**Kick-off: fixed-angle centrifuge rotor for 50 mL tubes**

Laboratories that use our floor-standing high-speed centrifuge pellet cells and precipitates in 50 mL conical tubes. Their racks hold fourteen tubes, and they want one rack spun in one run. We need a removable fixed-angle rotor with a lid, 300 a year.

**Performance**
- At least 25,000 x g at the far end of the sample. The drive is limited to 13,000 rpm.
- Tubes are 29.3 mm across and 115 mm long, with a 15 mm cone and a 35 x 13 mm cap. A full one weighs 73 g.
- Whatever carries the tubes stays below a third of its yield strength at top speed, fully loaded.
- Balance to G2.5 of ISO 21940-11. The centrifuge is approved to IEC 61010-2-020, and the rotor must not undermine that.

**Fit**
- The chamber allows 380 mm across and 220 mm high.
- The spindle has a 32 mm shank, a nose tapering at 30° included to 22 mm, teeth that take two 5 mm cross pins, and an M8 right-hand thread in its end, 12 mm usable. It delivers up to 10 N m.

**Use**
- One person lifts the rotor in and out: 16 kg at most, empty.
- It must come off the spindle still shut, so that a leak is opened only in a safety cabinet. The contents of one broken tube, 50 mL, must stay inside.
- Closing and securing are done by hand, without tools, at no more than 4 N m.
- It runs chilled to -10 °C, is washed with neutral detergent and 70% ethanol, and is autoclaved open at 121 °C.

**Making and cost**
- Our maker is a metal-cutting shop. There is no money for moulds, dies or special form cutters at this volume, and balancing is sent out.
- Factory cost should stay near €1,500.

# The design

## What 13,000 rpm asks for

At 13,000 rpm, ω is 1,361 rad/s. For 25,000 x g the sample must reach 25,000 × 9.81 / 1,361² = 132 mm radius.

A full tube has its centre of mass near 125 mm radius, so it pushes outward with 0.073 × 1,361² × 0.125 = 17 kN. Fourteen of these, plus the rotor's own weight at speed, are the main load. Drive torque and hand forces are small beside them.

## Fourteen tubes in one ring

Two rings, eight outside and six inside, would be more compact. At a 44.3 mm pitch the inner mouths lie at 44.3 mm radius. Their samples then reach only 98 mm, or 18,600 x g, so two rings fail. One ring of fourteen has its mouths at 99.5 mm radius.

The lean is settled by the cap at the steep end and by stress at the shallow end. The lid opening is 205 mm across, and its lower edge is 34 mm above the mouth plane.

| Lean from vertical | Lip to tube axis | Sample radius | Result |
|---|---|---|---|
| 25° | 17.1 mm | 147 mm | a 35 mm cap (radius 17.5) strikes the lip |
| **31°** | 20.1 mm | 153.5 mm | cap passes with 2.6 mm; 29,000 x g |
| 45° | more | 167 mm | body grows to about 363 mm; a plain ring that size carries 172 MPa |

At 31° the skirt is 336 mm across. A free ring of that size in aluminium carries 2,810 × (1,361 × 0.168)² = 147 MPa.

## A body that can be cut from metal

| Material | For | Against |
|---|---|---|
| Carbon-fibre composite | lightest | needs moulds and winding equipment |
| Titanium 6Al-4V | strong for its weight | 1.6 times as dense, about 27 kg in this shape; costly billet |
| **Aluminium 7075-T6** | 503 MPa yield, so 168 allowed; cuts fast | needs care with mass and stress |

The €1,500 aim and the ban on moulds decide for 7075-T6, in one piece. Carrying lip, lid seat and bowl are turned on it, so there is no joint between them to loosen at speed.

The underside is open and smooth, which saves mass and drains. The skirt below the cavities is a shell 3 to 5 mm thick, so that it pulls little on the cavity tips. A boss backs the hub bore. I estimate about 150 MPa at the bore and cavity floors.

Each cavity is 30.5 mm across, with a 36.5 mm recess for the cap. Without a form cutter, the floor follows the tube's cone in two stages: a 90° countersink, then a 14 mm hole whose end a ball-nosed cutter rounds. A bare drill point would leave a notch under each tip, at an estimated 185 MPa. The ball reaches 7 mm below the hole's wall, where a drill point would reach 4.2, and the underside lies low enough to keep 5.4 mm of metal under each tip.

Under the lid seat runs a gutter. At speed it holds a ring 8 mm deep and at least 9 mm high: 2π × 113 × 8 × 9 = 51 mL. Its sloping roof and floor add more than the rounded corners take away.

## Holding the spindle while the bore grows

A socket cut straight into the aluminium would wear on the spindle's cone and open at speed. A stainless hub takes the cone, the threads and two 5 mm drive pins. At 10 N m each pin takes about 490 N at 10.2 mm radius, or 25 MPa in shear.

The hub is shrunk in at two short bands, 46 and 40 mm across, each 0.078 mm tight. Every hub is turned to suit its own body, so that no fit is looser than 0.07 mm or tighter than 0.086. I estimate that the bore grows 0.05 mm at the lower band at speed, which would leave at least 0.02. But the 150 MPa estimated for the bore would open that band by 46 × 150 / 71,700 = 0.096 mm if it acted there, and free the hub, so the growth at both bands has to be worked out before release. Hubs turned without regard to their bodies, and no tighter than 0.086, could be as loose as 0.086 - 0.032 = 0.054 mm. Even if the bore grows only 0.05 mm, they would have almost nothing to spare, and nothing at all by 40 °C.

A nut tightened on the hub's own collar presses a disc spring from 3.4 to 2.9 mm. That keeps about 3 kN on the flange through heat and speed. An O-ring round the spring keeps spill out of the fit.

## Two knobs, because the rotor travels shut

With a single knob for both jobs, freeing the rotor would also free the lid. So there are two on one axis.

- **Lower knob, 47 mm.** Its hollow stem screws into the hub (M16 x 1.5, 11 turns) and presses the lid onto its seat at 1.8 N m. On opening, a circlip lifts the lid 3.5 mm off its seal.
- **Upper knob, 41 mm.** Its shaft passes through the stem into the spindle's M8 thread. At 3 N m it presses a disc spring half flat, about 1.9 kN. The shaft's weakest section, at its cross pin, is 31 mm², so it carries 62 MPa.

Undoing the upper knob must not turn the lower one. The upper PTFE washer rubs at a mean radius of 7.3 mm, the lower at 12.0 mm, so the upper slips first.

The lid's spigot has at least 0.2 mm of play across. A lid at 22 °C is 205 × 23.4e-6 × 32 = 0.15 mm large for a rotor at -10 °C, and still enters.

## How each piece is made

| Piece | Material | Process, and what it asks |
|---|---|---|
| Rotor body | aluminium 7075-T6 | roughed out of billet, cavities included, and hardened; then turned, valley and underside milled, cavities finished in an indexing jig, the last cut with a ball-nosed cutter; anodised, painted outside; both hub seats in one chucking |
| Lid | aluminium 7075-T6 | turned, vault and groove milled, anodised; gentle curves |
| Hub | stainless steel 316, cold-worked | turned to suit its own body, reamed, passivated; a relief under the outer thread; the spindle's bore finished in the body |
| Hub nut | aluminium 7075-T6 | turned, two flats milled, anodised |
| Lid knob, tie-down knob | aluminium 7075-T6 | turned, knurled, anodised; the lower knob's thread masked |
| Tie-down shaft | stainless steel 316 | turned, threaded, hexagon broached; chip room under the socket |
| Thrust and slip washers | PTFE | turned from bar |

Bought to standard sizes: pins, six M8 balance plugs, disc springs, steel washer and circlip, all stainless; a silicone rim O-ring and three FKM O-rings.

## From dry ice to the balancing machine

1. Press the drive pins into the hub. With the body at 100 °C and the hub at -78 °C, the upper band, which has the longer way to slide, gains 0.075 + 0.063 = 0.138 mm, against 0.086 at the tightest fit. The hub slides in from below, and its bore is then turned to 32.05 mm.
2. Add disc spring, O-ring and nut, with thread lock.
3. Send the rotor out for balancing in two planes. Plug lengths and small drillings correct it. The lid is balanced alone.
4. Fit the lid's O-rings, thrust washer and lower knob, then the circlip and the stem's O-ring.
5. Press upper knob and slip washer onto the shaft, pass it through steel washer, spring and stem, and drive in the cross pin.
6. Screw the lid on and proof spin.

## Against the brief

| Target | Verdict |
|---|---|
| Fourteen 50 mL tubes | Met: fourteen cavities, 30.5 mm across for tubes of 29.3 |
| 25,000 x g at 13,000 rpm | 29,000 at full speed, but only 25,100 at the 12,100 rpm that the rotor is rated for. To be confirmed with the stress at the cavity tips, and with the drive's speed error: 25,000 needs 12,070 rpm |
| 380 x 220 mm chamber | Met: 336 x 191 mm shut |
| 16 kg empty | **Missed: about 17.6 kg.** Less metal in the web would overstress the cavity floors. The handbook therefore asks for a hoist, gripping under the carrying lip, to take it in and out, 18.6 kg with full tubes. That is no one-person lift, so the miss stays open: the buyer has yet to say whether a hoist will do, and if not, 1.6 kg must come off the rotor |
| A third of yield | **Missed at the cavity tips.** Bare drill points there would bear an estimated 185 MPa against 168; elsewhere it is about 150 to 160. The tips are rounded, but their stress has to be worked out afresh before release, and until then 185 counts. The rotor is therefore rated for 12,100 rpm, which leaves 25,100 x g and 160 MPa, 5% inside the limit, on an estimate. The centrifuge must recognise this rotor and hold it to that speed. Nothing in the model below provides for that yet, which also holds up its release |
| G2.5 | Bare rotor to be tested: 2.5 / 1,361 × 16.7 kg allows 30 g mm. **Missed shut, at worst:** 0.15 mm of lid play × 0.73 kg adds 110 g mm, like 0.9 g of tube mismatch. The lid must be centred by a cone at its rim, which closes warm or cold, and no longer by the loose spigot. The cone's hold as the seat opens at speed, and the rim O-ring's squeeze, have to be worked out. The model below doesn't have this cone yet, which holds up its release |
| IEC 61010-2-020 | To be tested. The rotor stores about 210 kJ; drive and burst guard must be rated for that |
| Spindle fit | Nose (30° to 22 mm), 5 mm pins and M8 thread (10 mm deep, of 12 usable) match. The shrink fit would close a plain 32 mm bore by about 0.03 mm, which leaves no play on a full 32 mm shank. Turned after the hub is shrunk in, the bore is 32.05 mm and leaves 32.05 - 32 = 0.05 mm. To be tested on the spindle |
| 50 mL spill, removal shut | Gutter met: 51 mL. Sealing and the washers' slip to be tested |
| 4 N m by hand | Met as worked: 1.8 and 3 N m |
| -10 to 121 °C, washing | Lid fit met; seal life in the autoclave to be tested. Anodised aluminium, stainless steel, PTFE and both rubbers withstand neutral detergent and 70% ethanol; the paint is to be tested in them. Bleach must be kept off |
| €1,500 | Not costed: prices from the shop and the balancer are still needed. Served by billet aluminium, standard cutters and bought rings, springs and pins |

Other trade-offs:
- 7075 this thick may yield below 400 MPa, which allows under 133, so each billet comes with a certificate. It is roughed out, cavities included, before hardening, and a body is finished only if a test piece from the floors' depth yields at no less than 3 × 160 = 480 MPa. Each body is marked with a fatigue life, which is counted in a log and at which it is scrapped. How long that life is has to be found in cycled spin tests before release.
- The tightest hub fit puts an estimated 215 MPa inside the hub, about where annealed 316 yields, so the hub is of cold-worked 316. With each hub turned to suit its own body, every fit comes near that tight end. What that adds to the stress in the body's bore has to be worked out before release.
- Caps stand only 7 mm proud at the outer wall of their recess, which is a short grip for fingers. Drawing them in gloves has to be tried, and if it fails, that wall must be cut lower.

design.py (build123d, millimetres) builds the pieces and their assembly, and ends with product, the parts list, where each made piece names the folder of its shop programs. Its other words: bodies: what moves as one, the first standing still; joins: how the copies of a body hold; joints: a tree, each at 0 in the pose drawn; after: joints that move first; holds_by: the pair that keeps a setting, or hand, or load; loose: taken away before the rest moves; stops: copies that meet at the end of a range; order: each copy with the way it comes from, and how far; show: about six seconds of the product at work; stands: false if it is held, hung or bolted down; mounted: what a wall, door or bench holds; comes_out: pulls right out; spins: how it spins; part_of: the larger machine; yearly: how many are made in a year; spec: the ratings, loads, sizes and flows of such a product; turn: leaves its place by turning; aside: pushed off its place meanwhile; tolerances: datums, sizes and fits that matter, by piece.

FILE: design.py
from math import atan2, degrees, pi, radians, sqrt, tan

from build123d import *


# Cavities: tube 50 hole, for a conical tube of 29.3 x 115 with a cone of 15 and a cap of 35 x 13
PLACES, LEAN = 14, 31  # with the depth, the lean puts the sample at radius 153.5
PITCH = 360 / PLACES
MOUTH_R, MOUTH_Z = 99.5, 115  # leaves each capped tube a clear way 40 across past the lip of the lid seat
CAVITY_D, CAP_RECESS_D, CAP_RECESS_Z = 30.5, 36.5, 6  # a seated tube's cap is 0.2 above this ledge, and settles on it at speed
LEAD_IN_D, LEAD_IN_Z, LEAD_IN_SHIFT = 39, 6.5, 4  # a countersink set inward, so that it follows the slope of the bowl
CAVITY_DEPTH, CONE_D, FLOOR_D, FLOOR_STEP = 82.5, 28.4, 14, 0.25  # the floor follows the tube's cone in two stages: 90 degrees, then a ball-nosed end under its tip
POINT = tan(radians(31))  # the slope that a drill leaves
CONE_DEPTH = CAVITY_DEPTH + POINT * (CAVITY_D - CONE_D) / 2
FLOOR_DEPTH = CONE_DEPTH + (CONE_D - FLOOR_D) / 2

# Body: at 13,000 rpm with full tubes, bore and cavity floors bear about 150 MPa, under a third of the alloy's 503; the cavities' tips may bear more, so the rotor is rated for 12,100
TOP, RIM_R, RIM_H, NECK = 160, 131.5, 4, (121.5, 142)
BEAD, STEP_R, STEP_Z = (150.5, 83), 153, 78
SKIRT_R, SKIRT_Z, FOOT_R, FOOT_ROUND = 168, (38, 51), 158.5, 13
SEAT_R, SEAT_Z, SEAT_MOUTH_R = 111.5, 155, 113.5
OPENING_R, OPENING_Z = 102.5, 149
GUTTER_R, GUTTER_Z = 117, (136, 145)  # clears the caps, and at speed holds the spill of one tube, depth
SHELF, SHELF_EDGE, SHELF_FOOT, CREASE = (102.5, 129), (109, 134.5), (100, 120), (74, 96)
VALLEY, BOSS_R, BOSS_Z = (57, 55), 40, 108
UNDER_Z, UNDER_BOSS_R, ARCH, ARCH_END = 26, 29, ((50, 40), (108, 33)), (130, 25)  # the underside is open and smooth, with a boss that backs the bore and 5.4 of metal under each cavity
LIP_R, LIP_H, HOLLOW_R, HOLLOW_Z = 147, 3, 158.5, 7  # the skirt is a thin shell, so that it pulls little at the cavity tips
HUB_BORE, HUB_PILOT, HUB_PRESS, BAND = 40, 46, 0.078, 5  # a shrink fit at each end of the bore, which stays tight as the bore grows at speed; each hub is turned to suit its own body

# Balancing to G2.5 in two planes, with the hub in: plugs are changed for longer or shorter ones, drillings are deepened. Drawn as before that run
BALANCE_R, BALANCE_Z = 105.5, 131.5
PLUG_D, PLUG_LENGTH, PLUG_ANGLE = 8, 8, 6.5 * PITCH
PLUG_THREAD, PLUG_DRILL, PLUG_RUN_OUT = 10, 6.8, 3
TRIM_D, TRIM_DEPTH, TRIM_ANGLES = 6, 5, (0.5 * PITCH, 1.5 * PITCH)
LOW_PLUG_R, LOW_PLUG_THREAD, LOW_PLUG_ANGLES = 142, 16, (0.5 * PITCH, 3.5 * PITCH)  # in the underside, between the cavities
SPOT_D, SPOT_DEPTH, SPOT_AT, SPOT_ANGLE = 8, 0.5, (164.5, 24), 84  # fine trim on the skirt, left unfilled

# Hub
HUB_TOP, HUB_NECK_D = 124, 22
FLANGE_D, FLANGE_H, WAIST_D, COLLAR_D = 54, 5, 39.6, 25.2  # the body stands on the flange, the nut is tightened on the collar
HUB_FOOT = UNDER_Z - FLANGE_H
SOCKET_D, SOCKET_END_D, SOCKET_Z, SOCKET_ANGLE = 32.05, 22, 93, 15  # seat for the centrifuge's own spindle nose; its bore is turned to size after the shrink fit, which closes it
FINE, RELIEF = 1.5, 3  # pitch and thread relief of M24 and M16
NUT_THREAD, STEM_THREAD, STEM_THREAD_Z = 24, 16, 96
GLAND_D, GLAND_Z = 18, 117
DRIVE_PIN, DRIVE_PIN_Z = (5, 12), 87  # pressed in flush with the hub's waist
PIN_PRESS = 0.02  # the holes for drive pins and cross pin are reamed so much under size
NUT_D, NUT_TOP_D, NUT_H, NUT_RIM, NUT_GAP = 60, 47, 13, 2, 0.2  # a thin nut, yet its thread is stronger than the hollow neck
NUT_FLATS, FLAT_DEPTH, FLAT_ANGLE = 41, 8, 2 * PITCH  # for a 41 crowfoot spanner
NUT_Z = BOSS_Z + NUT_GAP
HUB_SPRING = (50, 25.4, 2, 2.9)  # DIN 2093 B 50, pressed from 3.4 to 2.9 high by the seated nut: 3 kN
NUT_RING = (51, 3.5)  # lies round the spring and keeps it and the fit dry, 17% squeeze
WELL_R, WELL_Z = NUT_RING[0] / 2 + NUT_RING[1], NUT_Z - HUB_SPRING[3]

# Lid
LID_R, LID_FACE_R, LID_EDGE_Z, LID_EDGE_H = 112.5, SEAT_R - 0.5, 158, 4.5
DISH_R, DISH_Z, CROWN, CROWN_ROUND = 22, 158, (84, 182), 45
LID_BOSS_R, LID_BOSS_Z, VAULT, VAULT_EDGE = 17, 152, (79, 175), (95, 169.5)  # the underside
SPIGOT_R, SPIGOT_Z = (99, 102.4), 150  # guides the lid over a land of 3, with room for a warm lid in a chilled rotor
RIM_CORD, RIM_GROOVE_R, RIM_GROOVE_H = 2.5, (105.2, 108.2), 2  # face seal of 50 Shore, stretched 4% to stay in at 121 C, 19% squeeze
EDGE_BREAK, SPIGOT_ROUND = 0.2, 0.5  # on the edges of the rim's and the stem's grooves, and inside the spigot's end
LID_SPOT_D, LID_SPOT_AT, LID_SPOT_ANGLE = 5, (72, 176), -85  # the lid is balanced by itself at this drilling, left unfilled
LID_BORE, WASHER_D, WASHER_T = 18.2, 29, 2
LID_RING, LID_GROOVE_D, LID_GROOVE_W = (17.5, 2), 21.1, 2.65  # seals the stem in the lid, 20% squeeze
LID_RING_Z = (LID_BOSS_Z + DISH_Z) / 2

# Knobs
KNOB_Z = DISH_Z + WASHER_T
KNOB_D, KNOB_H, RECESS_D, RECESS_H = 47, 12, 25.5, 4.5
STEM_D, STEM_BORE = 17.9, 10.2
STEM_SHOULDER = GLAND_Z + 1  # stays clear of the hub, so that the lid takes the clamp
STEM_LEAD_D, STEM_LEAD_H, STEM_LEAD_ROUND = 16.7, 1.7, 1  # ISO 3601-2 lead-in of 19 degrees; it starts inside the lid's O-ring, which goes on greased
STEM_TIP = 100.5
STEM_RING, STEM_GROOVE_D, STEM_GROOVE_W, STEM_RING_Z = (15.5, 1.5), 15.6, 2, 121.3  # seals the stem in the hub, 20% squeeze
KNOB_FLOAT, CLIP_GROOVE_D, CLIP_GROOVE_W, CLIP_T = 13, 17, 1.3, 1.2  # DIN 471 18 x 1.2
JACK = GLAND_Z - STEM_TIP - KNOB_FLOAT  # the last turns of the thread lift the lid so far off its seal, by the circlip
CLIP_Z = LID_BOSS_Z - KNOB_FLOAT - CLIP_T
KNOB_SPRING = (25, 12.2, 1.5, 2.05)  # DIN 2093 A 25 in stainless: unloaded off the spindle, half flat at 3 N m
SPRING_Z = KNOB_Z + KNOB_H - RECESS_H
STEEL_WASHER = (20, 10.5, 2)
STEEL_WASHER_Z = SPRING_Z + KNOB_SPRING[3]
SLIP_D, SLIP_PRESS, SLIP_PROUD = 18, 0.08, 0.5  # PTFE under the upper knob, smaller than the thrust washer, so that it never drags the lid knob round
SLIP_Z = STEEL_WASHER_Z + STEEL_WASHER[2]
TIE_Z = SLIP_Z + SLIP_PROUD
TIE_D, TIE_H, TIE_GRIP_H, TIE_NECK_D, TIE_LIFT = 41, 19, 8.5, 20.5, 16
HEAD_D, HEAD_H, HEAD_PRESS, KEY_AF, KEY_DEPTH = 15, 10, 0.04, 8, 5
KEY_PILOT = (8.2, 6)  # chip room for the broach
SHAFT_D = 10
SHAFT_STEP_Z, GUIDE_D = 142, 8.2  # below the step the shaft is as thick as its thread
CROSS_PIN, CROSS_PIN_Z, PIN_WAY_D = (2.5, 10), 98, 11  # the pin rises in the stem's counterbore
PIN_STOP_Z = CROSS_PIN_Z + TIE_LIFT + CROSS_PIN[0] / 2
TIP_D, TIP_PITCH, TIE_TURNS, TIP_Z = 8, 1.25, 8, 82.5  # M8, 10 deep into the spindle
TIP_RELIEF_D, TIP_RELIEF_Z = 6.4, (93.5, 96)
KNURL_PITCH, KNURL_DEPTH = 1.6, 0.3

TIP_AT, TILT_TOWARD = (274, -41), 59
TIP_EDGE = (TIP_D / 2 - 1, 0, TIP_Z + TIE_LIFT + KNOB_FLOAT)
TILT = degrees(atan2(SPIGOT_Z - TIP_EDGE[2], SPIGOT_R[1] - 1 - TIP_EDGE[0]))
LID = Pos(*TIP_AT) * Rot(Z=TILT_TOWARD) * Rot(Y=TILT) * Pos(*TIP_EDGE).inverse()
KNOB = LID * Pos(Z=KNOB_FLOAT)
TIE = KNOB * Pos(Z=TIE_LIFT)


def section(*corners):
    """Half section of a round piece, from corners (r, z) or (r, z, radius)."""
    with BuildSketch(Plane.XZ) as half:
        Polygon(*[c[:2] for c in corners], align=None)
        for r, z, radius in (c for c in corners if len(c) == 3):
            fillet(half.vertices().sort_by_distance((r, z, 0))[0], radius)
    return half.sketch


def leaning(angle, r=MOUTH_R, z=MOUTH_Z):
    """A place in the bowl whose z axis leans inward as the tubes do."""
    return Rot(Z=angle) * Pos(r, 0, z) * Rot(Y=-LEAN)


def opposite(*angles):
    return [a + half for a in angles for half in (0, 180)]


def drilling(d, depth):
    """What a drill takes out, down from z = 0."""
    with BuildPart() as hole:
        revolve(section((0, -depth - POINT * d / 2), (d / 2, -depth), (d / 2, 2), (0, 2)), Axis.Z)
    return hole.part


def make_cavity():
    r, recess, floor, step = CAVITY_D / 2, CAP_RECESS_D / 2, FLOOR_D / 2, FLOOR_DEPTH + FLOOR_STEP
    with BuildPart() as cavity:
        revolve(section((0, -step), (floor, -step), (floor, -FLOOR_DEPTH), (CONE_D / 2, -CONE_DEPTH), (r, -CAVITY_DEPTH),
                        (r, CAP_RECESS_Z - POINT * (recess - r)), (recess, CAP_RECESS_Z), (recess, 20), (0, 20)), Axis.Z)
        with Locations((0, 0, -step)):
            Sphere(floor, arc_size2=0, align=None)  # its lower half
        with Locations((-LEAD_IN_SHIFT, 0, LEAD_IN_Z)):
            Cone(0, LEAD_IN_D / 2, LEAD_IN_D / 2, align=(Align.CENTER, Align.CENTER, Align.MAX))
    return cavity.part


def body_section():
    bore, pilot = HUB_BORE / 2, HUB_PILOT / 2
    return section(
        (bore, UNDER_Z + BAND + 4), (pilot, UNDER_Z + BAND + 2), (pilot, UNDER_Z + 1), (pilot + 1, UNDER_Z), (UNDER_BOSS_R, UNDER_Z, 5),
        (*ARCH[0], 25), (*ARCH[1], 40), (*ARCH_END, 20), (HOLLOW_R, ARCH_END[1], 8), (HOLLOW_R, HOLLOW_Z, 8), (LIP_R, LIP_H), (LIP_R, 0, 0.5),
        (FOOT_R, 0, FOOT_ROUND), (SKIRT_R, SKIRT_Z[0], 40), (SKIRT_R, SKIRT_Z[1], 12),
        (STEP_R, STEP_Z, 2.5), (STEP_R, BEAD[1] - 2, 2), (*BEAD, 2.5), (*NECK, 12), (RIM_R, TOP - RIM_H, 3), (RIM_R, TOP, 1.5),
        (SEAT_MOUTH_R, TOP), (SEAT_R, SEAT_Z), (OPENING_R, SEAT_Z, 1), (OPENING_R, OPENING_Z),
        (GUTTER_R, GUTTER_Z[1], 3), (GUTTER_R, GUTTER_Z[0], 3), SHELF_EDGE, SHELF, (*SHELF_FOOT, 8),
        (*CREASE, 6), (*VALLEY, 15), (BOSS_R, BOSS_Z, 12), (WELL_R, BOSS_Z), (WELL_R, WELL_Z), (bore, WELL_Z))


# The balancing places, each with z pointing out of the body, and each with a twin on the far side
TRIMS = [leaning(a, BALANCE_R, BALANCE_Z) for a in opposite(*TRIM_ANGLES)]
PLUGS = [leaning(a, BALANCE_R, BALANCE_Z) for a in opposite(PLUG_ANGLE)]
LOW_PLUGS = [Rot(Z=a) * Pos(LOW_PLUG_R, 0, ARCH_END[1]) * Rot(Y=180) for a in opposite(*LOW_PLUG_ANGLES)]
SKIRT_SLOPE = degrees(atan2(SKIRT_R - FOOT_R, SKIRT_Z[0]))
SPOTS = [Rot(Z=a) * Pos(SPOT_AT[0], 0, SPOT_AT[1]) * Rot(Y=90 + SKIRT_SLOPE) for a in opposite(SPOT_ANGLE)]
LID_SPOT = Rot(Z=LID_SPOT_ANGLE) * Pos(LID_SPOT_AT[0], 0, LID_SPOT_AT[1])


def make_body():
    holes = [(TRIMS, TRIM_D, TRIM_DEPTH), (SPOTS, SPOT_D, SPOT_DEPTH)]
    for places, thread in ((PLUGS, PLUG_THREAD), (LOW_PLUGS, LOW_PLUG_THREAD)):
        holes += [(places, PLUG_D, thread), (places, PLUG_DRILL, thread + PLUG_RUN_OUT)]
    with BuildPart() as body:
        revolve(body_section(), Axis.Z)
        with Locations([leaning(k * PITCH) for k in range(PLACES)]):
            add(make_cavity(), mode=Mode.SUBTRACT)
        for places, d, depth in holes:
            with Locations(places):
                add(drilling(d, depth), mode=Mode.SUBTRACT)
    return body.part


def make_hub():
    seat, pilot, waist, collar = (HUB_BORE + HUB_PRESS) / 2, (HUB_PILOT + HUB_PRESS) / 2, WAIST_D / 2, COLLAR_D / 2
    outer, inner, core, gland = NUT_THREAD / 2, STEM_THREAD / 2, (STEM_THREAD - FINE) / 2, GLAND_D / 2
    socket, end, neck, flange = SOCKET_D / 2, SOCKET_END_D / 2, HUB_NECK_D / 2, FLANGE_D / 2
    shoulder, nut_top = WELL_Z - 0.3, NUT_Z + NUT_H
    with BuildPart() as hub:
        revolve(section(
            (socket + 2, HUB_FOOT), (flange, HUB_FOOT, 2), (flange, UNDER_Z), (pilot, UNDER_Z), (pilot, UNDER_Z + BAND), (waist, UNDER_Z + BAND + 3),
            (waist, shoulder - BAND - 2), (seat, shoulder - BAND - 1), (seat, shoulder - 1), (seat - 0.3, shoulder), (collar, shoulder), (collar, NUT_Z),
            (neck, NUT_Z), (neck, NUT_Z + RELIEF), (outer, NUT_Z + RELIEF + 1), (outer, nut_top - 1.5), (neck, nut_top - 0.5),
            (neck, HUB_TOP, 0.5), (gland + 0.5, HUB_TOP), (gland, HUB_TOP - 1), (gland, GLAND_Z), (inner, GLAND_Z),
            (inner, STEM_THREAD_Z), (core, STEM_THREAD_Z), (core, SOCKET_Z), (end, SOCKET_Z),
            (socket, SOCKET_Z - (socket - end) / tan(radians(SOCKET_ANGLE))), (socket, HUB_FOOT + 2)), Axis.Z)
        with Locations((0, 0, DRIVE_PIN_Z)):
            Cylinder(DRIVE_PIN[0] / 2, FLANGE_D, rotation=(0, 90, 0), mode=Mode.SUBTRACT)
    return hub.part


def make_hub_nut():
    bore = NUT_THREAD / 2
    with BuildPart() as nut:
        revolve(section((bore, 0), (NUT_D / 2, 0, 0.5), (NUT_D / 2, NUT_RIM), (NUT_TOP_D / 2, NUT_H), (bore, NUT_H)), Axis.Z)
        with BuildSketch(Plane.XY.offset(NUT_H)):
            Circle(NUT_D)
            Rectangle(NUT_FLATS, NUT_D, mode=Mode.SUBTRACT)
        extrude(amount=-FLAT_DEPTH, mode=Mode.SUBTRACT)
    return nut.part


def make_lid():
    bore, inside, outside = LID_BORE / 2, *SPIGOT_R
    edge = LID_EDGE_Z + LID_EDGE_H
    with BuildPart() as lid:
        revolve(section((bore, LID_BOSS_Z), (LID_BOSS_R, LID_BOSS_Z, 6), (*VAULT, 30), (*VAULT_EDGE, 9),
                        (inside, SPIGOT_Z, SPIGOT_ROUND), (outside - 1, SPIGOT_Z), (outside, SPIGOT_Z + 1), (outside, SEAT_Z), (LID_FACE_R, SEAT_Z),
                        (LID_R, LID_EDGE_Z + 0.5), (LID_R, edge, 1.5), (*CROWN, CROWN_ROUND), (DISH_R, DISH_Z, 30), (bore, DISH_Z)), Axis.Z)
        with BuildSketch(Plane.XY.offset(SEAT_Z)):
            Circle(RIM_GROOVE_R[1])
            Circle(RIM_GROOVE_R[0], mode=Mode.SUBTRACT)
        extrude(amount=RIM_GROOVE_H, mode=Mode.SUBTRACT)
        chamfer(lid.edges(Select.LAST).filter_by(GeomType.CIRCLE).group_by(Axis.Z)[0], EDGE_BREAK)
        with Locations((0, 0, LID_RING_Z)):
            Cylinder(LID_GROOVE_D / 2, LID_GROOVE_W, mode=Mode.SUBTRACT)
        with Locations(LID_SPOT):
            add(drilling(LID_SPOT_D, SPOT_DEPTH), mode=Mode.SUBTRACT)
    return lid.part


def make_washer(outer, inner, t):
    with BuildPart() as washer:
        with BuildSketch():
            Circle(outer / 2)
            Circle(inner / 2, mode=Mode.SUBTRACT)
        extrude(amount=t)
    return washer.part


def make_thrust_washer():
    return make_washer(WASHER_D, LID_BORE, WASHER_T)


def make_slip_washer():
    return make_washer(SLIP_D, SHAFT_D - SLIP_PRESS, WASHER_T)


def knurl(d):
    """The grooves of a straight knurl on a grip of diameter d."""
    with BuildSketch() as grooves:
        with PolarLocations(d / 2, round(pi * d / KNURL_PITCH)):
            RegularPolygon(KNURL_DEPTH, 4)
    return grooves.sketch


def make_lid_knob():
    bore, stem, thread, grip, top = STEM_BORE / 2, STEM_D / 2, STEM_THREAD / 2, KNOB_D / 2, KNOB_Z + KNOB_H
    shoulder, guide, way, step = STEM_SHOULDER, GUIDE_D / 2, PIN_WAY_D / 2, SHAFT_STEP_Z - 2
    with BuildPart() as knob:
        revolve(section((way, STEM_TIP), (thread - 1, STEM_TIP), (thread, STEM_TIP + 1), (thread, shoulder - RELIEF), (thread - 1, shoulder - RELIEF),
                        (thread - 1, shoulder), (STEM_LEAD_D / 2, shoulder), (stem, shoulder + STEM_LEAD_H, STEM_LEAD_ROUND),
                        (stem, KNOB_Z), (grip - 1, KNOB_Z), (grip, KNOB_Z + 1),
                        (grip, top - 1.5), (grip - 1.5, top), (RECESS_D / 2, top), (RECESS_D / 2, SPRING_Z), (bore, SPRING_Z),
                        (bore, step), (guide, step), (guide, PIN_STOP_Z), (way, PIN_STOP_Z)), Axis.Z)
        for d, z, width in ((STEM_GROOVE_D, STEM_RING_Z - STEM_GROOVE_W / 2, STEM_GROOVE_W), (CLIP_GROOVE_D, CLIP_Z, CLIP_GROOVE_W)):
            with BuildSketch(Plane.XY.offset(z)):
                Circle(STEM_D)
                Circle(d / 2, mode=Mode.SUBTRACT)
            extrude(amount=width, mode=Mode.SUBTRACT)
            fillet(knob.edges(Select.LAST).filter_by(GeomType.CIRCLE).group_by(SortBy.RADIUS)[-1], EDGE_BREAK)
        extrude(Pos(Z=KNOB_Z) * knurl(KNOB_D), KNOB_H, mode=Mode.SUBTRACT)
    return knob.part


def make_tie_knob():
    bore, head, neck, grip, under = STEM_BORE / 2, HEAD_D / 2, TIE_NECK_D / 2, TIE_D / 2, TIE_H - TIE_GRIP_H
    cup, depth = SLIP_D / 2 + 0.1, WASHER_T - SLIP_PROUD
    with BuildPart() as knob:
        revolve(section((cup, 0), (neck - 0.5, 0), (neck, 0.5), (neck, under, 1), (grip - 1, under), (grip, under + 1), (grip, TIE_H - 1),
                        (grip - 1, TIE_H), (head, TIE_H), (head, TIE_H - HEAD_H), (bore, TIE_H - HEAD_H), (bore, depth), (cup, depth)), Axis.Z)
        extrude(knurl(TIE_D), TIE_H, mode=Mode.SUBTRACT)
    return knob.part


def make_tie_shaft():
    """Its head is knurled and pressed into the upper knob; that knurl is drawn plain"""
    tip, shaft, head, top = TIP_D / 2, SHAFT_D / 2, (HEAD_D + HEAD_PRESS) / 2, TIE_Z + TIE_H
    relief, (low, high) = TIP_RELIEF_D / 2, TIP_RELIEF_Z
    with BuildPart() as rod:
        revolve(section((0, TIP_Z), (tip - 1, TIP_Z), (tip, TIP_Z + 1), (tip, low), (relief, low), (relief, high), (tip, high),
                        (tip, SHAFT_STEP_Z), (shaft, SHAFT_STEP_Z + 1), (shaft, top - HEAD_H),
                        (head - 0.5, top - HEAD_H), (head, top - HEAD_H + 1), (head, top, 0.4), (0, top)), Axis.Z)
        with BuildSketch(Plane.XY.offset(top)):
            RegularPolygon(KEY_AF / 2, 6, major_radius=False)
        extrude(amount=-KEY_DEPTH, mode=Mode.SUBTRACT)
        with Locations((0, 0, top)):
            Hole(KEY_PILOT[0] / 2, KEY_PILOT[1])
        with Locations((0, 0, CROSS_PIN_Z)):
            Cylinder(CROSS_PIN[0] / 2, HEAD_D, rotation=(0, 90, 0), mode=Mode.SUBTRACT)
    return rod.part


# Bought parts
def make_pin(d, length):
    with BuildPart() as pin:
        Cylinder(d / 2, length, align=(Align.CENTER, Align.CENTER, Align.MIN))
        chamfer(pin.edges().filter_by(GeomType.CIRCLE), d / 10)
    return pin.part


def make_plug():
    with BuildPart() as plug:
        Cylinder(PLUG_D / 2, PLUG_LENGTH, align=(Align.CENTER, Align.CENTER, Align.MAX))
        chamfer(plug.edges().sort_by(Axis.Z)[0], 0.6)
        with BuildSketch():
            RegularPolygon(PLUG_D / 4, 6, major_radius=False)
        extrude(amount=-3, mode=Mode.SUBTRACT)
    return plug.part


def make_o_ring(bore, cord):
    with BuildPart() as ring:
        Torus((bore + cord) / 2, cord / 2)
    return ring.part


def make_disc_spring(outer, inner, t, high):
    with BuildPart() as disc:
        revolve(section((outer / 2, 0), (outer / 2, t), (inner / 2, high), (inner / 2, high - t)), Axis.Z)
    return disc.part


def make_circlip():
    inner, back, lug, lug_x = CLIP_GROOVE_D / 2, 2.4, 3.9, 3.8
    with BuildPart() as clip:
        with BuildSketch():
            with Locations((0, 0.2 * back)):
                Circle(inner + 0.8 * back)
            Rectangle(2 * lug_x + 4, inner + lug, align=(Align.CENTER, Align.MAX))
            Circle(inner + lug, mode=Mode.INTERSECT)
            Circle(inner, mode=Mode.SUBTRACT)
            Rectangle(2 * lug_x - 4, inner + 2 * lug, align=(Align.CENTER, Align.MAX), mode=Mode.SUBTRACT)
            with Locations([(x, -sqrt((inner + lug / 2) ** 2 - x**2)) for x in (-lug_x, lug_x)]):
                Circle(1, mode=Mode.SUBTRACT)
        extrude(amount=CLIP_T)
    return clip.part


if __name__ == "__main__":
    drive_pin, plug = make_pin(*DRIVE_PIN), make_plug()
    assembly = Compound(children=[
        Location() * make_body(),  # Rotor body-1
        Location() * make_hub(),  # Hub-1
        *[Rot(Z=a) * Pos(WAIST_D / 2, 0, DRIVE_PIN_Z) * Rot(Y=-90) * drive_pin for a in opposite(0)],  # Drive pin
        Location((0, 0, WELL_Z)) * make_disc_spring(*HUB_SPRING),  # Hub disc spring-1
        Location((0, 0, (WELL_Z + NUT_Z) / 2)) * make_o_ring(*NUT_RING),  # Nut O-ring-1
        Location((0, 0, NUT_Z), (0, 0, FLAT_ANGLE)) * make_hub_nut(),  # Hub nut-1
        *[place * plug for place in PLUGS + LOW_PLUGS],  # Balance plug
        LID * make_lid(),  # Lid-1
        LID * Pos(Z=SEAT_Z + RIM_GROOVE_H / 2) * make_o_ring(2 * RIM_GROOVE_R[0], RIM_CORD),  # Rim O-ring-1
        LID * Pos(Z=LID_RING_Z) * make_o_ring(*LID_RING),  # Lid O-ring-1
        LID * Pos(Z=DISH_Z) * make_thrust_washer(),  # Thrust washer-1
        KNOB * make_lid_knob(),  # Lid knob-1
        KNOB * Pos(Z=CLIP_Z) * make_circlip(),  # Circlip-1
        KNOB * Pos(Z=STEM_RING_Z) * make_o_ring(*STEM_RING),  # Stem O-ring-1
        KNOB * Pos(Z=SPRING_Z) * make_disc_spring(*KNOB_SPRING),  # Knob disc spring-1
        KNOB * Pos(Z=STEEL_WASHER_Z) * make_washer(*STEEL_WASHER),  # Steel washer-1
        TIE * Pos(Z=SLIP_Z) * make_slip_washer(),  # Slip washer-1
        TIE * Pos(Z=TIE_Z) * make_tie_knob(),  # Tie-down knob-1
        TIE * make_tie_shaft(),  # Tie-down shaft-1
        TIE * Location((-CROSS_PIN[1] / 2, 0, CROSS_PIN_Z), (0, 90, 0)) * make_pin(*CROSS_PIN),  # Cross pin-1
    ])

UP, DOWN = [0, 0, 1], [0, 0, -1]
ALLOY, STAINLESS, SPRING_STEEL = "aluminium 7075-T6", "stainless steel 316", "stainless spring steel 301"
SHUT, JACKED, TIED = -360 * KNOB_FLOAT / FINE, 360 * JACK / FINE, -360 * TIE_TURNS

LID_LIFT, ORIGIN, AXIS = 260, LID.position, LID.z_axis.direction
REACH = -(ORIGIN.X * AXIS.X + ORIGIN.Y * AXIS.Y) / (AXIS.X**2 + AXIS.Y**2)
NEAREST = ORIGIN + REACH * AXIS
SEATED = REACH - NEAREST.Z
ON_SEAT = {"lid.turn": 180, "lid.slide": SEATED}
OUT, IN = list(AXIS), list(-AXIS)

# Thrust washer, steel washer and the knob's disc spring are captive but free on their shafts; each goes with the piece that it lies on
ON_LID = ["Lid-1", "Rim O-ring-1", "Lid O-ring-1", "Thrust washer-1"]
ON_KNOB = ["Lid knob-1", "Circlip-1", "Stem O-ring-1", "Knob disc spring-1", "Steel washer-1"]
LOW_BAND_Z, HIGH_BAND_Z, LAND_Z = UNDER_Z + BAND / 2, WELL_Z - BAND / 2, (SEAT_Z + SPIGOT_Z) / 2
PIN_HOLE = [-PIN_PRESS, 0]
PLUG_WAYS = {f"Balance plug-{k}": list(place.z_axis.direction) for k, place in enumerate(PLUGS + LOW_PLUGS, 1)}


def point(place, r, z):
    return list((place * Pos(r, 0, z)).position)


def thread(male, d, pitch, low, high):
    return {"male": male, "d": d, "pitch": pitch, "from": [0, 0, low], "to": [0, 0, high]}


def act(name, hand, *curve):
    return {"act": name, **hand, "from": curve[0][0], "to": curve[-1][0], "curve": curve, "source": "worked"}


BY_TUBE = {"mate": "tube 50", "hold": "Rotor body-1", "at": point(leaning(0), 0, CAP_RECESS_Z), "by": ["the full tube's weight and its cone in the floor"]}
BY_LID = {"joint": "lid.slide", "grip": "Lid knob-1", "at": point(KNOB * Rot(Z=90), KNOB_D / 2, KNOB_Z + KNOB_H / 2), "hold": "Rotor body-1", "by": []}
BY_KNOB = {**BY_LID, "joint": "lid knob",
           "by": [["Lid knob-1", "Hub-1"], ["Lid knob-1", "Thrust washer-1"], ["Lid knob-1", "Lid O-ring-1"], ["Stem O-ring-1", "Hub-1"],
                  ["Rim O-ring-1", "Rotor body-1"]]}
BY_JACK = {"mate": "hub thread", "grip": "Lid knob-1", "at": BY_LID["at"], "hold": "Rotor body-1", "by": ["the lid's weight on the circlip", "suction"]}
BY_TIE = {"joint": "tie-down.turn", "grip": "Tie-down knob-1", "at": point(TIE, TIE_D / 2, TIE_Z + TIE_H - TIE_GRIP_H / 2), "hold": "Rotor body-1",
          "by": ["Knob disc spring-1", ["Slip washer-1", "Steel washer-1"], "the spindle's thread"]}
BY_RIM = {"mate": "drive spindle", "grip": "Rotor body-1", "at": [RIM_R, 0, TOP - RIM_H], "by": ["grip of the spindle's cone"]}

product = {
    "name": "Fixed-angle centrifuge rotor, 14 x 50 mL",
    "yearly": 300,
    "part_of": "high-speed centrifuge",
    "pieces": {
        "Rotor body": {"folder": "body", "material": ALLOY, "finish": "#131d40 paint", "inside": "black anodised"},
        "Hub": {"folder": "hub", "material": STAINLESS, "finish": "stainless steel",  # cold-worked
                "threads": [thread(True, NUT_THREAD, FINE, NUT_Z + RELIEF + 1, NUT_Z + NUT_H - 1.5), thread(False, STEM_THREAD, FINE, STEM_THREAD_Z, GLAND_Z)]},
        "Hub nut": {"folder": "hub_nut", "material": ALLOY, "finish": "black anodised", "threads": [thread(False, NUT_THREAD, FINE, 0, NUT_H)]},
        "Lid": {"folder": "lid", "material": ALLOY, "finish": "black anodised"},
        "Thrust washer": {"folder": "thrust_washer", "material": "PTFE", "finish": "white plastic"},
        "Slip washer": {"folder": "slip_washer", "material": "PTFE", "finish": "white plastic"},
        "Lid knob": {"folder": "lid_knob", "material": ALLOY, "finish": "black anodised",
                     "threads": [thread(True, STEM_THREAD, FINE, STEM_TIP, STEM_SHOULDER - RELIEF)]},
        "Tie-down knob": {"folder": "tie_knob", "material": ALLOY, "finish": "black anodised"},
        "Tie-down shaft": {"folder": "tie_shaft", "material": STAINLESS, "finish": "stainless steel"},
        "Drive pin": {"bought": "ISO2338 5x12", "material": STAINLESS},
        "Cross pin": {"bought": "ISO2338 2.5x10", "material": STAINLESS},
        "Balance plug": {"bought": "ISO4026 M8x8", "material": STAINLESS, "finish": "stainless steel"},
        "Hub disc spring": {"bought": "stainless disc spring 50 x 25.4 x 2, free height 3.4", "material": SPRING_STEEL, "finish": "stainless steel", "grams": 23},
        "Knob disc spring": {"bought": "disc spring DIN 2093 A, 25 x 12.2 x 1.5, 2930 N", "material": SPRING_STEEL, "finish": "stainless steel", "grams": 4.4},
        "Steel washer": {"bought": "ISO7089 M10", "material": STAINLESS, "finish": "stainless steel"},
        "Circlip": {"bought": "shaft circlip DIN 471 18 x 1.2, groove 17 x 1.3", "material": SPRING_STEEL, "finish": "stainless steel", "grams": 1.1},
        "Rim O-ring": {"bought": "ORING 202x2.5", "material": "silicone", "finish": "black rubber"},
        "Nut O-ring": {"bought": "ORING 51x3.5", "material": "rubber FKM", "finish": "black rubber"},
        "Lid O-ring": {"bought": "ORING 17.5x2", "material": "rubber FKM", "finish": "black rubber"},
        "Stem O-ring": {"bought": "ORING 15.5x1.5", "material": "rubber FKM", "finish": "black rubber"},
    },
    "tolerances": {
        "Rotor body": {"features": [{"at": [HUB_PILOT / 2, 0, LOW_BAND_Z], "size": "JS6"}, {"at": [HUB_BORE / 2, 0, HIGH_BAND_Z], "size": "JS6"},
                                    {"at": [OPENING_R, 0, LAND_Z], "size": "H7"}]},
        "Hub": {"features": [{"at": [SOCKET_D / 2, 0, LOW_BAND_Z], "size": "H7"},
                             {"at": [(HUB_PILOT + HUB_PRESS) / 2, 0, LOW_BAND_Z], "size": "js6"}, {"at": [(HUB_BORE + HUB_PRESS) / 2, 0, HIGH_BAND_Z], "size": "js6"},
                             *[{"at": [k * SOCKET_D / 2, 0, DRIVE_PIN_Z], "d": DRIVE_PIN[0], "size": PIN_HOLE} for k in (1, -1)]]},
        "Lid": {"features": [{"at": [SPIGOT_R[1], 0, LAND_Z], "size": "h7"}]},
        "Tie-down shaft": {"features": [{"at": [0, 0, CROSS_PIN_Z], "d": CROSS_PIN[0], "size": PIN_HOLE}]},
    },
    "bodies": {
        "rotor": ["Rotor body-1"],
        "lid": ON_LID,
        "lid knob": ON_KNOB,
        "tie-down": ["Tie-down knob-1", "Tie-down shaft-1", "Slip washer-1", "Cross pin-1"],
    },
    "joins": [
        ["Hub-1", "Rotor body-1", "press"], *[[f"Drive pin-{k}", "Hub-1", "press"] for k in (1, 2)],
        *[[plug, "Rotor body-1", "glue"] for plug in PLUG_WAYS], ["Hub nut-1", "Hub-1", "glue"],  # thread lock, which also seals the threads
        ["Tie-down shaft-1", "Tie-down knob-1", "press"], ["Cross pin-1", "Tie-down shaft-1", "press"], ["Slip washer-1", "Tie-down shaft-1", "press"],
        ["Circlip-1", "Lid knob-1", "snap"],
        ["Knob disc spring-1", "Lid knob-1", "rests"], ["Steel washer-1", "Knob disc spring-1", "rests"],
        ["Rim O-ring-1", "Lid-1", "press"],  # held by its stretch, and drawn stretched
    ],
    "joints": [
        {"name": "lid", "type": "turn-slide", "on": "rotor", "moves": "lid", "at": [NEAREST.X / 2, NEAREST.Y / 2, NEAREST.Z], "axis": UP,
         "about": list((AXIS + Vector(UP)).normalized()), "range": {"slide": [0, LID_LIFT], "turn": [0, 180]}, "after": {"lid.slide": LID_LIFT}, "loose": True},
        # The thread is in the hub, and its first turns carry knob and lid together; off the rotor the knob only slides and turns in the lid
        {"name": "lid knob", "type": "screw", "on": "lid", "moves": "lid knob", "at": point(LID, 0, DISH_Z), "axis": OUT, "pitch": FINE,
         "range": [SHUT, 0], "after": ON_SEAT, "comes_out": True},
        # Its last 10 mm are screwed into the spindle, and 0.3 more press the disc spring, which then holds it
        {"name": "tie-down", "type": "turn-slide", "on": "lid knob", "moves": "tie-down", "at": point(KNOB, 0, KNOB_Z), "axis": OUT,
         "range": [-TIE_LIFT, 0], "after": {**ON_SEAT, "lid knob": SHUT}, "holds_by": "hand"},
    ],
    "stops": [
        {"joint": "lid knob", "at": SHUT, "between": ["Lid knob-1", "Thrust washer-1"]},
        {"joint": "lid knob", "at": 0, "between": ["Circlip-1", "Lid-1"]},
        {"joint": "tie-down.slide", "at": -TIE_LIFT, "between": ["Slip washer-1", "Steel washer-1"]},
        {"joint": "tie-down.slide", "at": 0, "between": ["Cross pin-1", "Lid knob-1"]},
    ],
    "stands": False, "mounted": ["Hub-1"],  # tied down on the spindle in a run; between runs it does stand on its foot ring
    "spins": {"axis": UP, "at": [0, 0, 0]},  # only shut, driven by the centrifuge through the hub's pins
    "order": [
        {"put": ["Rotor body-1"]},
        {"group": "hub", "steps": [
            {"put": ["Hub-1"]},
            {"put": ["Drive pin-1"], "from": [1, 0, 0], "travel": 15},
            {"put": ["Drive pin-2"], "from": [-1, 0, 0], "travel": 15}]},
        {"put": ["@hub"], "from": DOWN, "travel": 130},  # from dry ice into the body at 100 C, where its bore is then turned to size; at 120 C it is pressed out again, for new pins
        {"put": ["Hub disc spring-1"], "from": UP, "travel": 60},
        {"put": ["Nut O-ring-1"], "from": UP, "travel": 60},
        {"put": ["Hub nut-1"], "from": UP, "travel": 60},  # 30 N m
        # The rotor now runs on its own socket in the balancing machine, which sets each plug's length and each drilling's depth
        *[{"put": [plug], "from": way, "travel": 50} for plug, way in PLUG_WAYS.items()],
        {"group": "lid", "steps": [
            {"put": ["Lid-1"]},
            {"put": ["Lid O-ring-1"], "from": OUT, "travel": 10},
            {"put": ["Thrust washer-1"], "from": OUT, "travel": 35},
            {"put": ["Rim O-ring-1"], "from": IN, "travel": 10},
            {"put": ["Lid knob-1"], "from": OUT, "travel": 85},
            {"put": ["Circlip-1"], "from": IN, "travel": 45},
            {"put": ["Stem O-ring-1"], "from": IN, "travel": 30},
            {"put": ["Knob disc spring-1"], "from": OUT, "travel": 15},
            {"put": ["Steel washer-1"], "from": OUT, "travel": 15},
            {"group": "tie-down", "steps": [
                {"put": ["Tie-down knob-1"]},
                {"put": ["Tie-down shaft-1"], "from": OUT, "travel": 130},
                {"put": ["Slip washer-1"], "from": IN, "travel": 100}]},
            {"put": ["@tie-down"], "from": OUT, "travel": 115},
            {"put": ["Cross pin-1"], "from": list(LID.x_axis.direction), "travel": 15,  # with the shaft pushed right through the stem
             "aside": {copy: list(TIE_LIFT * AXIS) for copy in ON_LID + ON_KNOB}}]},
        {"put": ["@lid"], "from": UP, "travel": 100},
    ],
    "show": [
        {"move": {"lid.slide": LID_LIFT}, "seconds": 0.7},
        {"move": {"lid.turn": 180}, "seconds": 1},
        {"move": {"lid.slide": SEATED + JACK}, "seconds": 0.7},
        {"move": {"lid.slide": SEATED, "lid knob": SHUT}, "seconds": 1.2},
        {"move": {"tie-down.slide": -TIE_LIFT, "tie-down.turn": TIED}, "seconds": 1},
        {"move": {"spin": 1080}, "seconds": 1.5},
    ],
    "spec": {
        "rpm": 12100, "rcf": 25100, "range_c": [-10, 121],
        "mates": [["Rotor body-1", "tube 50 hole"]],
        "wetted": ["Rotor body-1", "Lid-1", "Hub-1", "Hub nut-1", "Nut O-ring-1", "Balance plug-1", "Balance plug-2", "Lid knob-1", "Circlip-1",
                   "Rim O-ring-1", "Lid O-ring-1", "Stem O-ring-1"],
        "meets": ["water", "ethanol", "autoclave"],
        "acts": [
            act("tube into hole", BY_TUBE, (100, 0.6), (0, 0.6)),
            act("lift", BY_LID, (0, 8.6), (LID_LIFT, 8.6)),
            act("start lid thread", BY_JACK, (JACKED, 30), (0, 30)),
            act("rotor lid", BY_KNOB, (0, 80), (SHUT + 600, 80), (SHUT + 450, 130), (SHUT + 110, 130), (SHUT + 10, 1100), (SHUT, 1800)),
            act("seat rotor", BY_RIM, (50, 165), (0, 165)),
            act("rotor fix", BY_TIE, (0, 20), (TIED + 80, 30), (TIED, 3000)),
            act("undo tie-down", BY_TIE, (TIED, 2000), (TIED + 80, 30), (0, 20)),
            act("lift", BY_RIM, (0, 195), (2, 165), (50, 165)),
            act("open lid", BY_KNOB, (SHUT, 1500), (SHUT + 10, 900), (SHUT + 110, 130), (SHUT + 450, 130), (SHUT + 600, 80), (0, 80)),
            act("jack lid off its seal", BY_JACK, (0, 80), (20, 250), (120, 40), (JACKED, 30)),
            act("tube from hole", BY_TUBE, (0, 0.7), (100, 0.7)),
        ],
    },
}
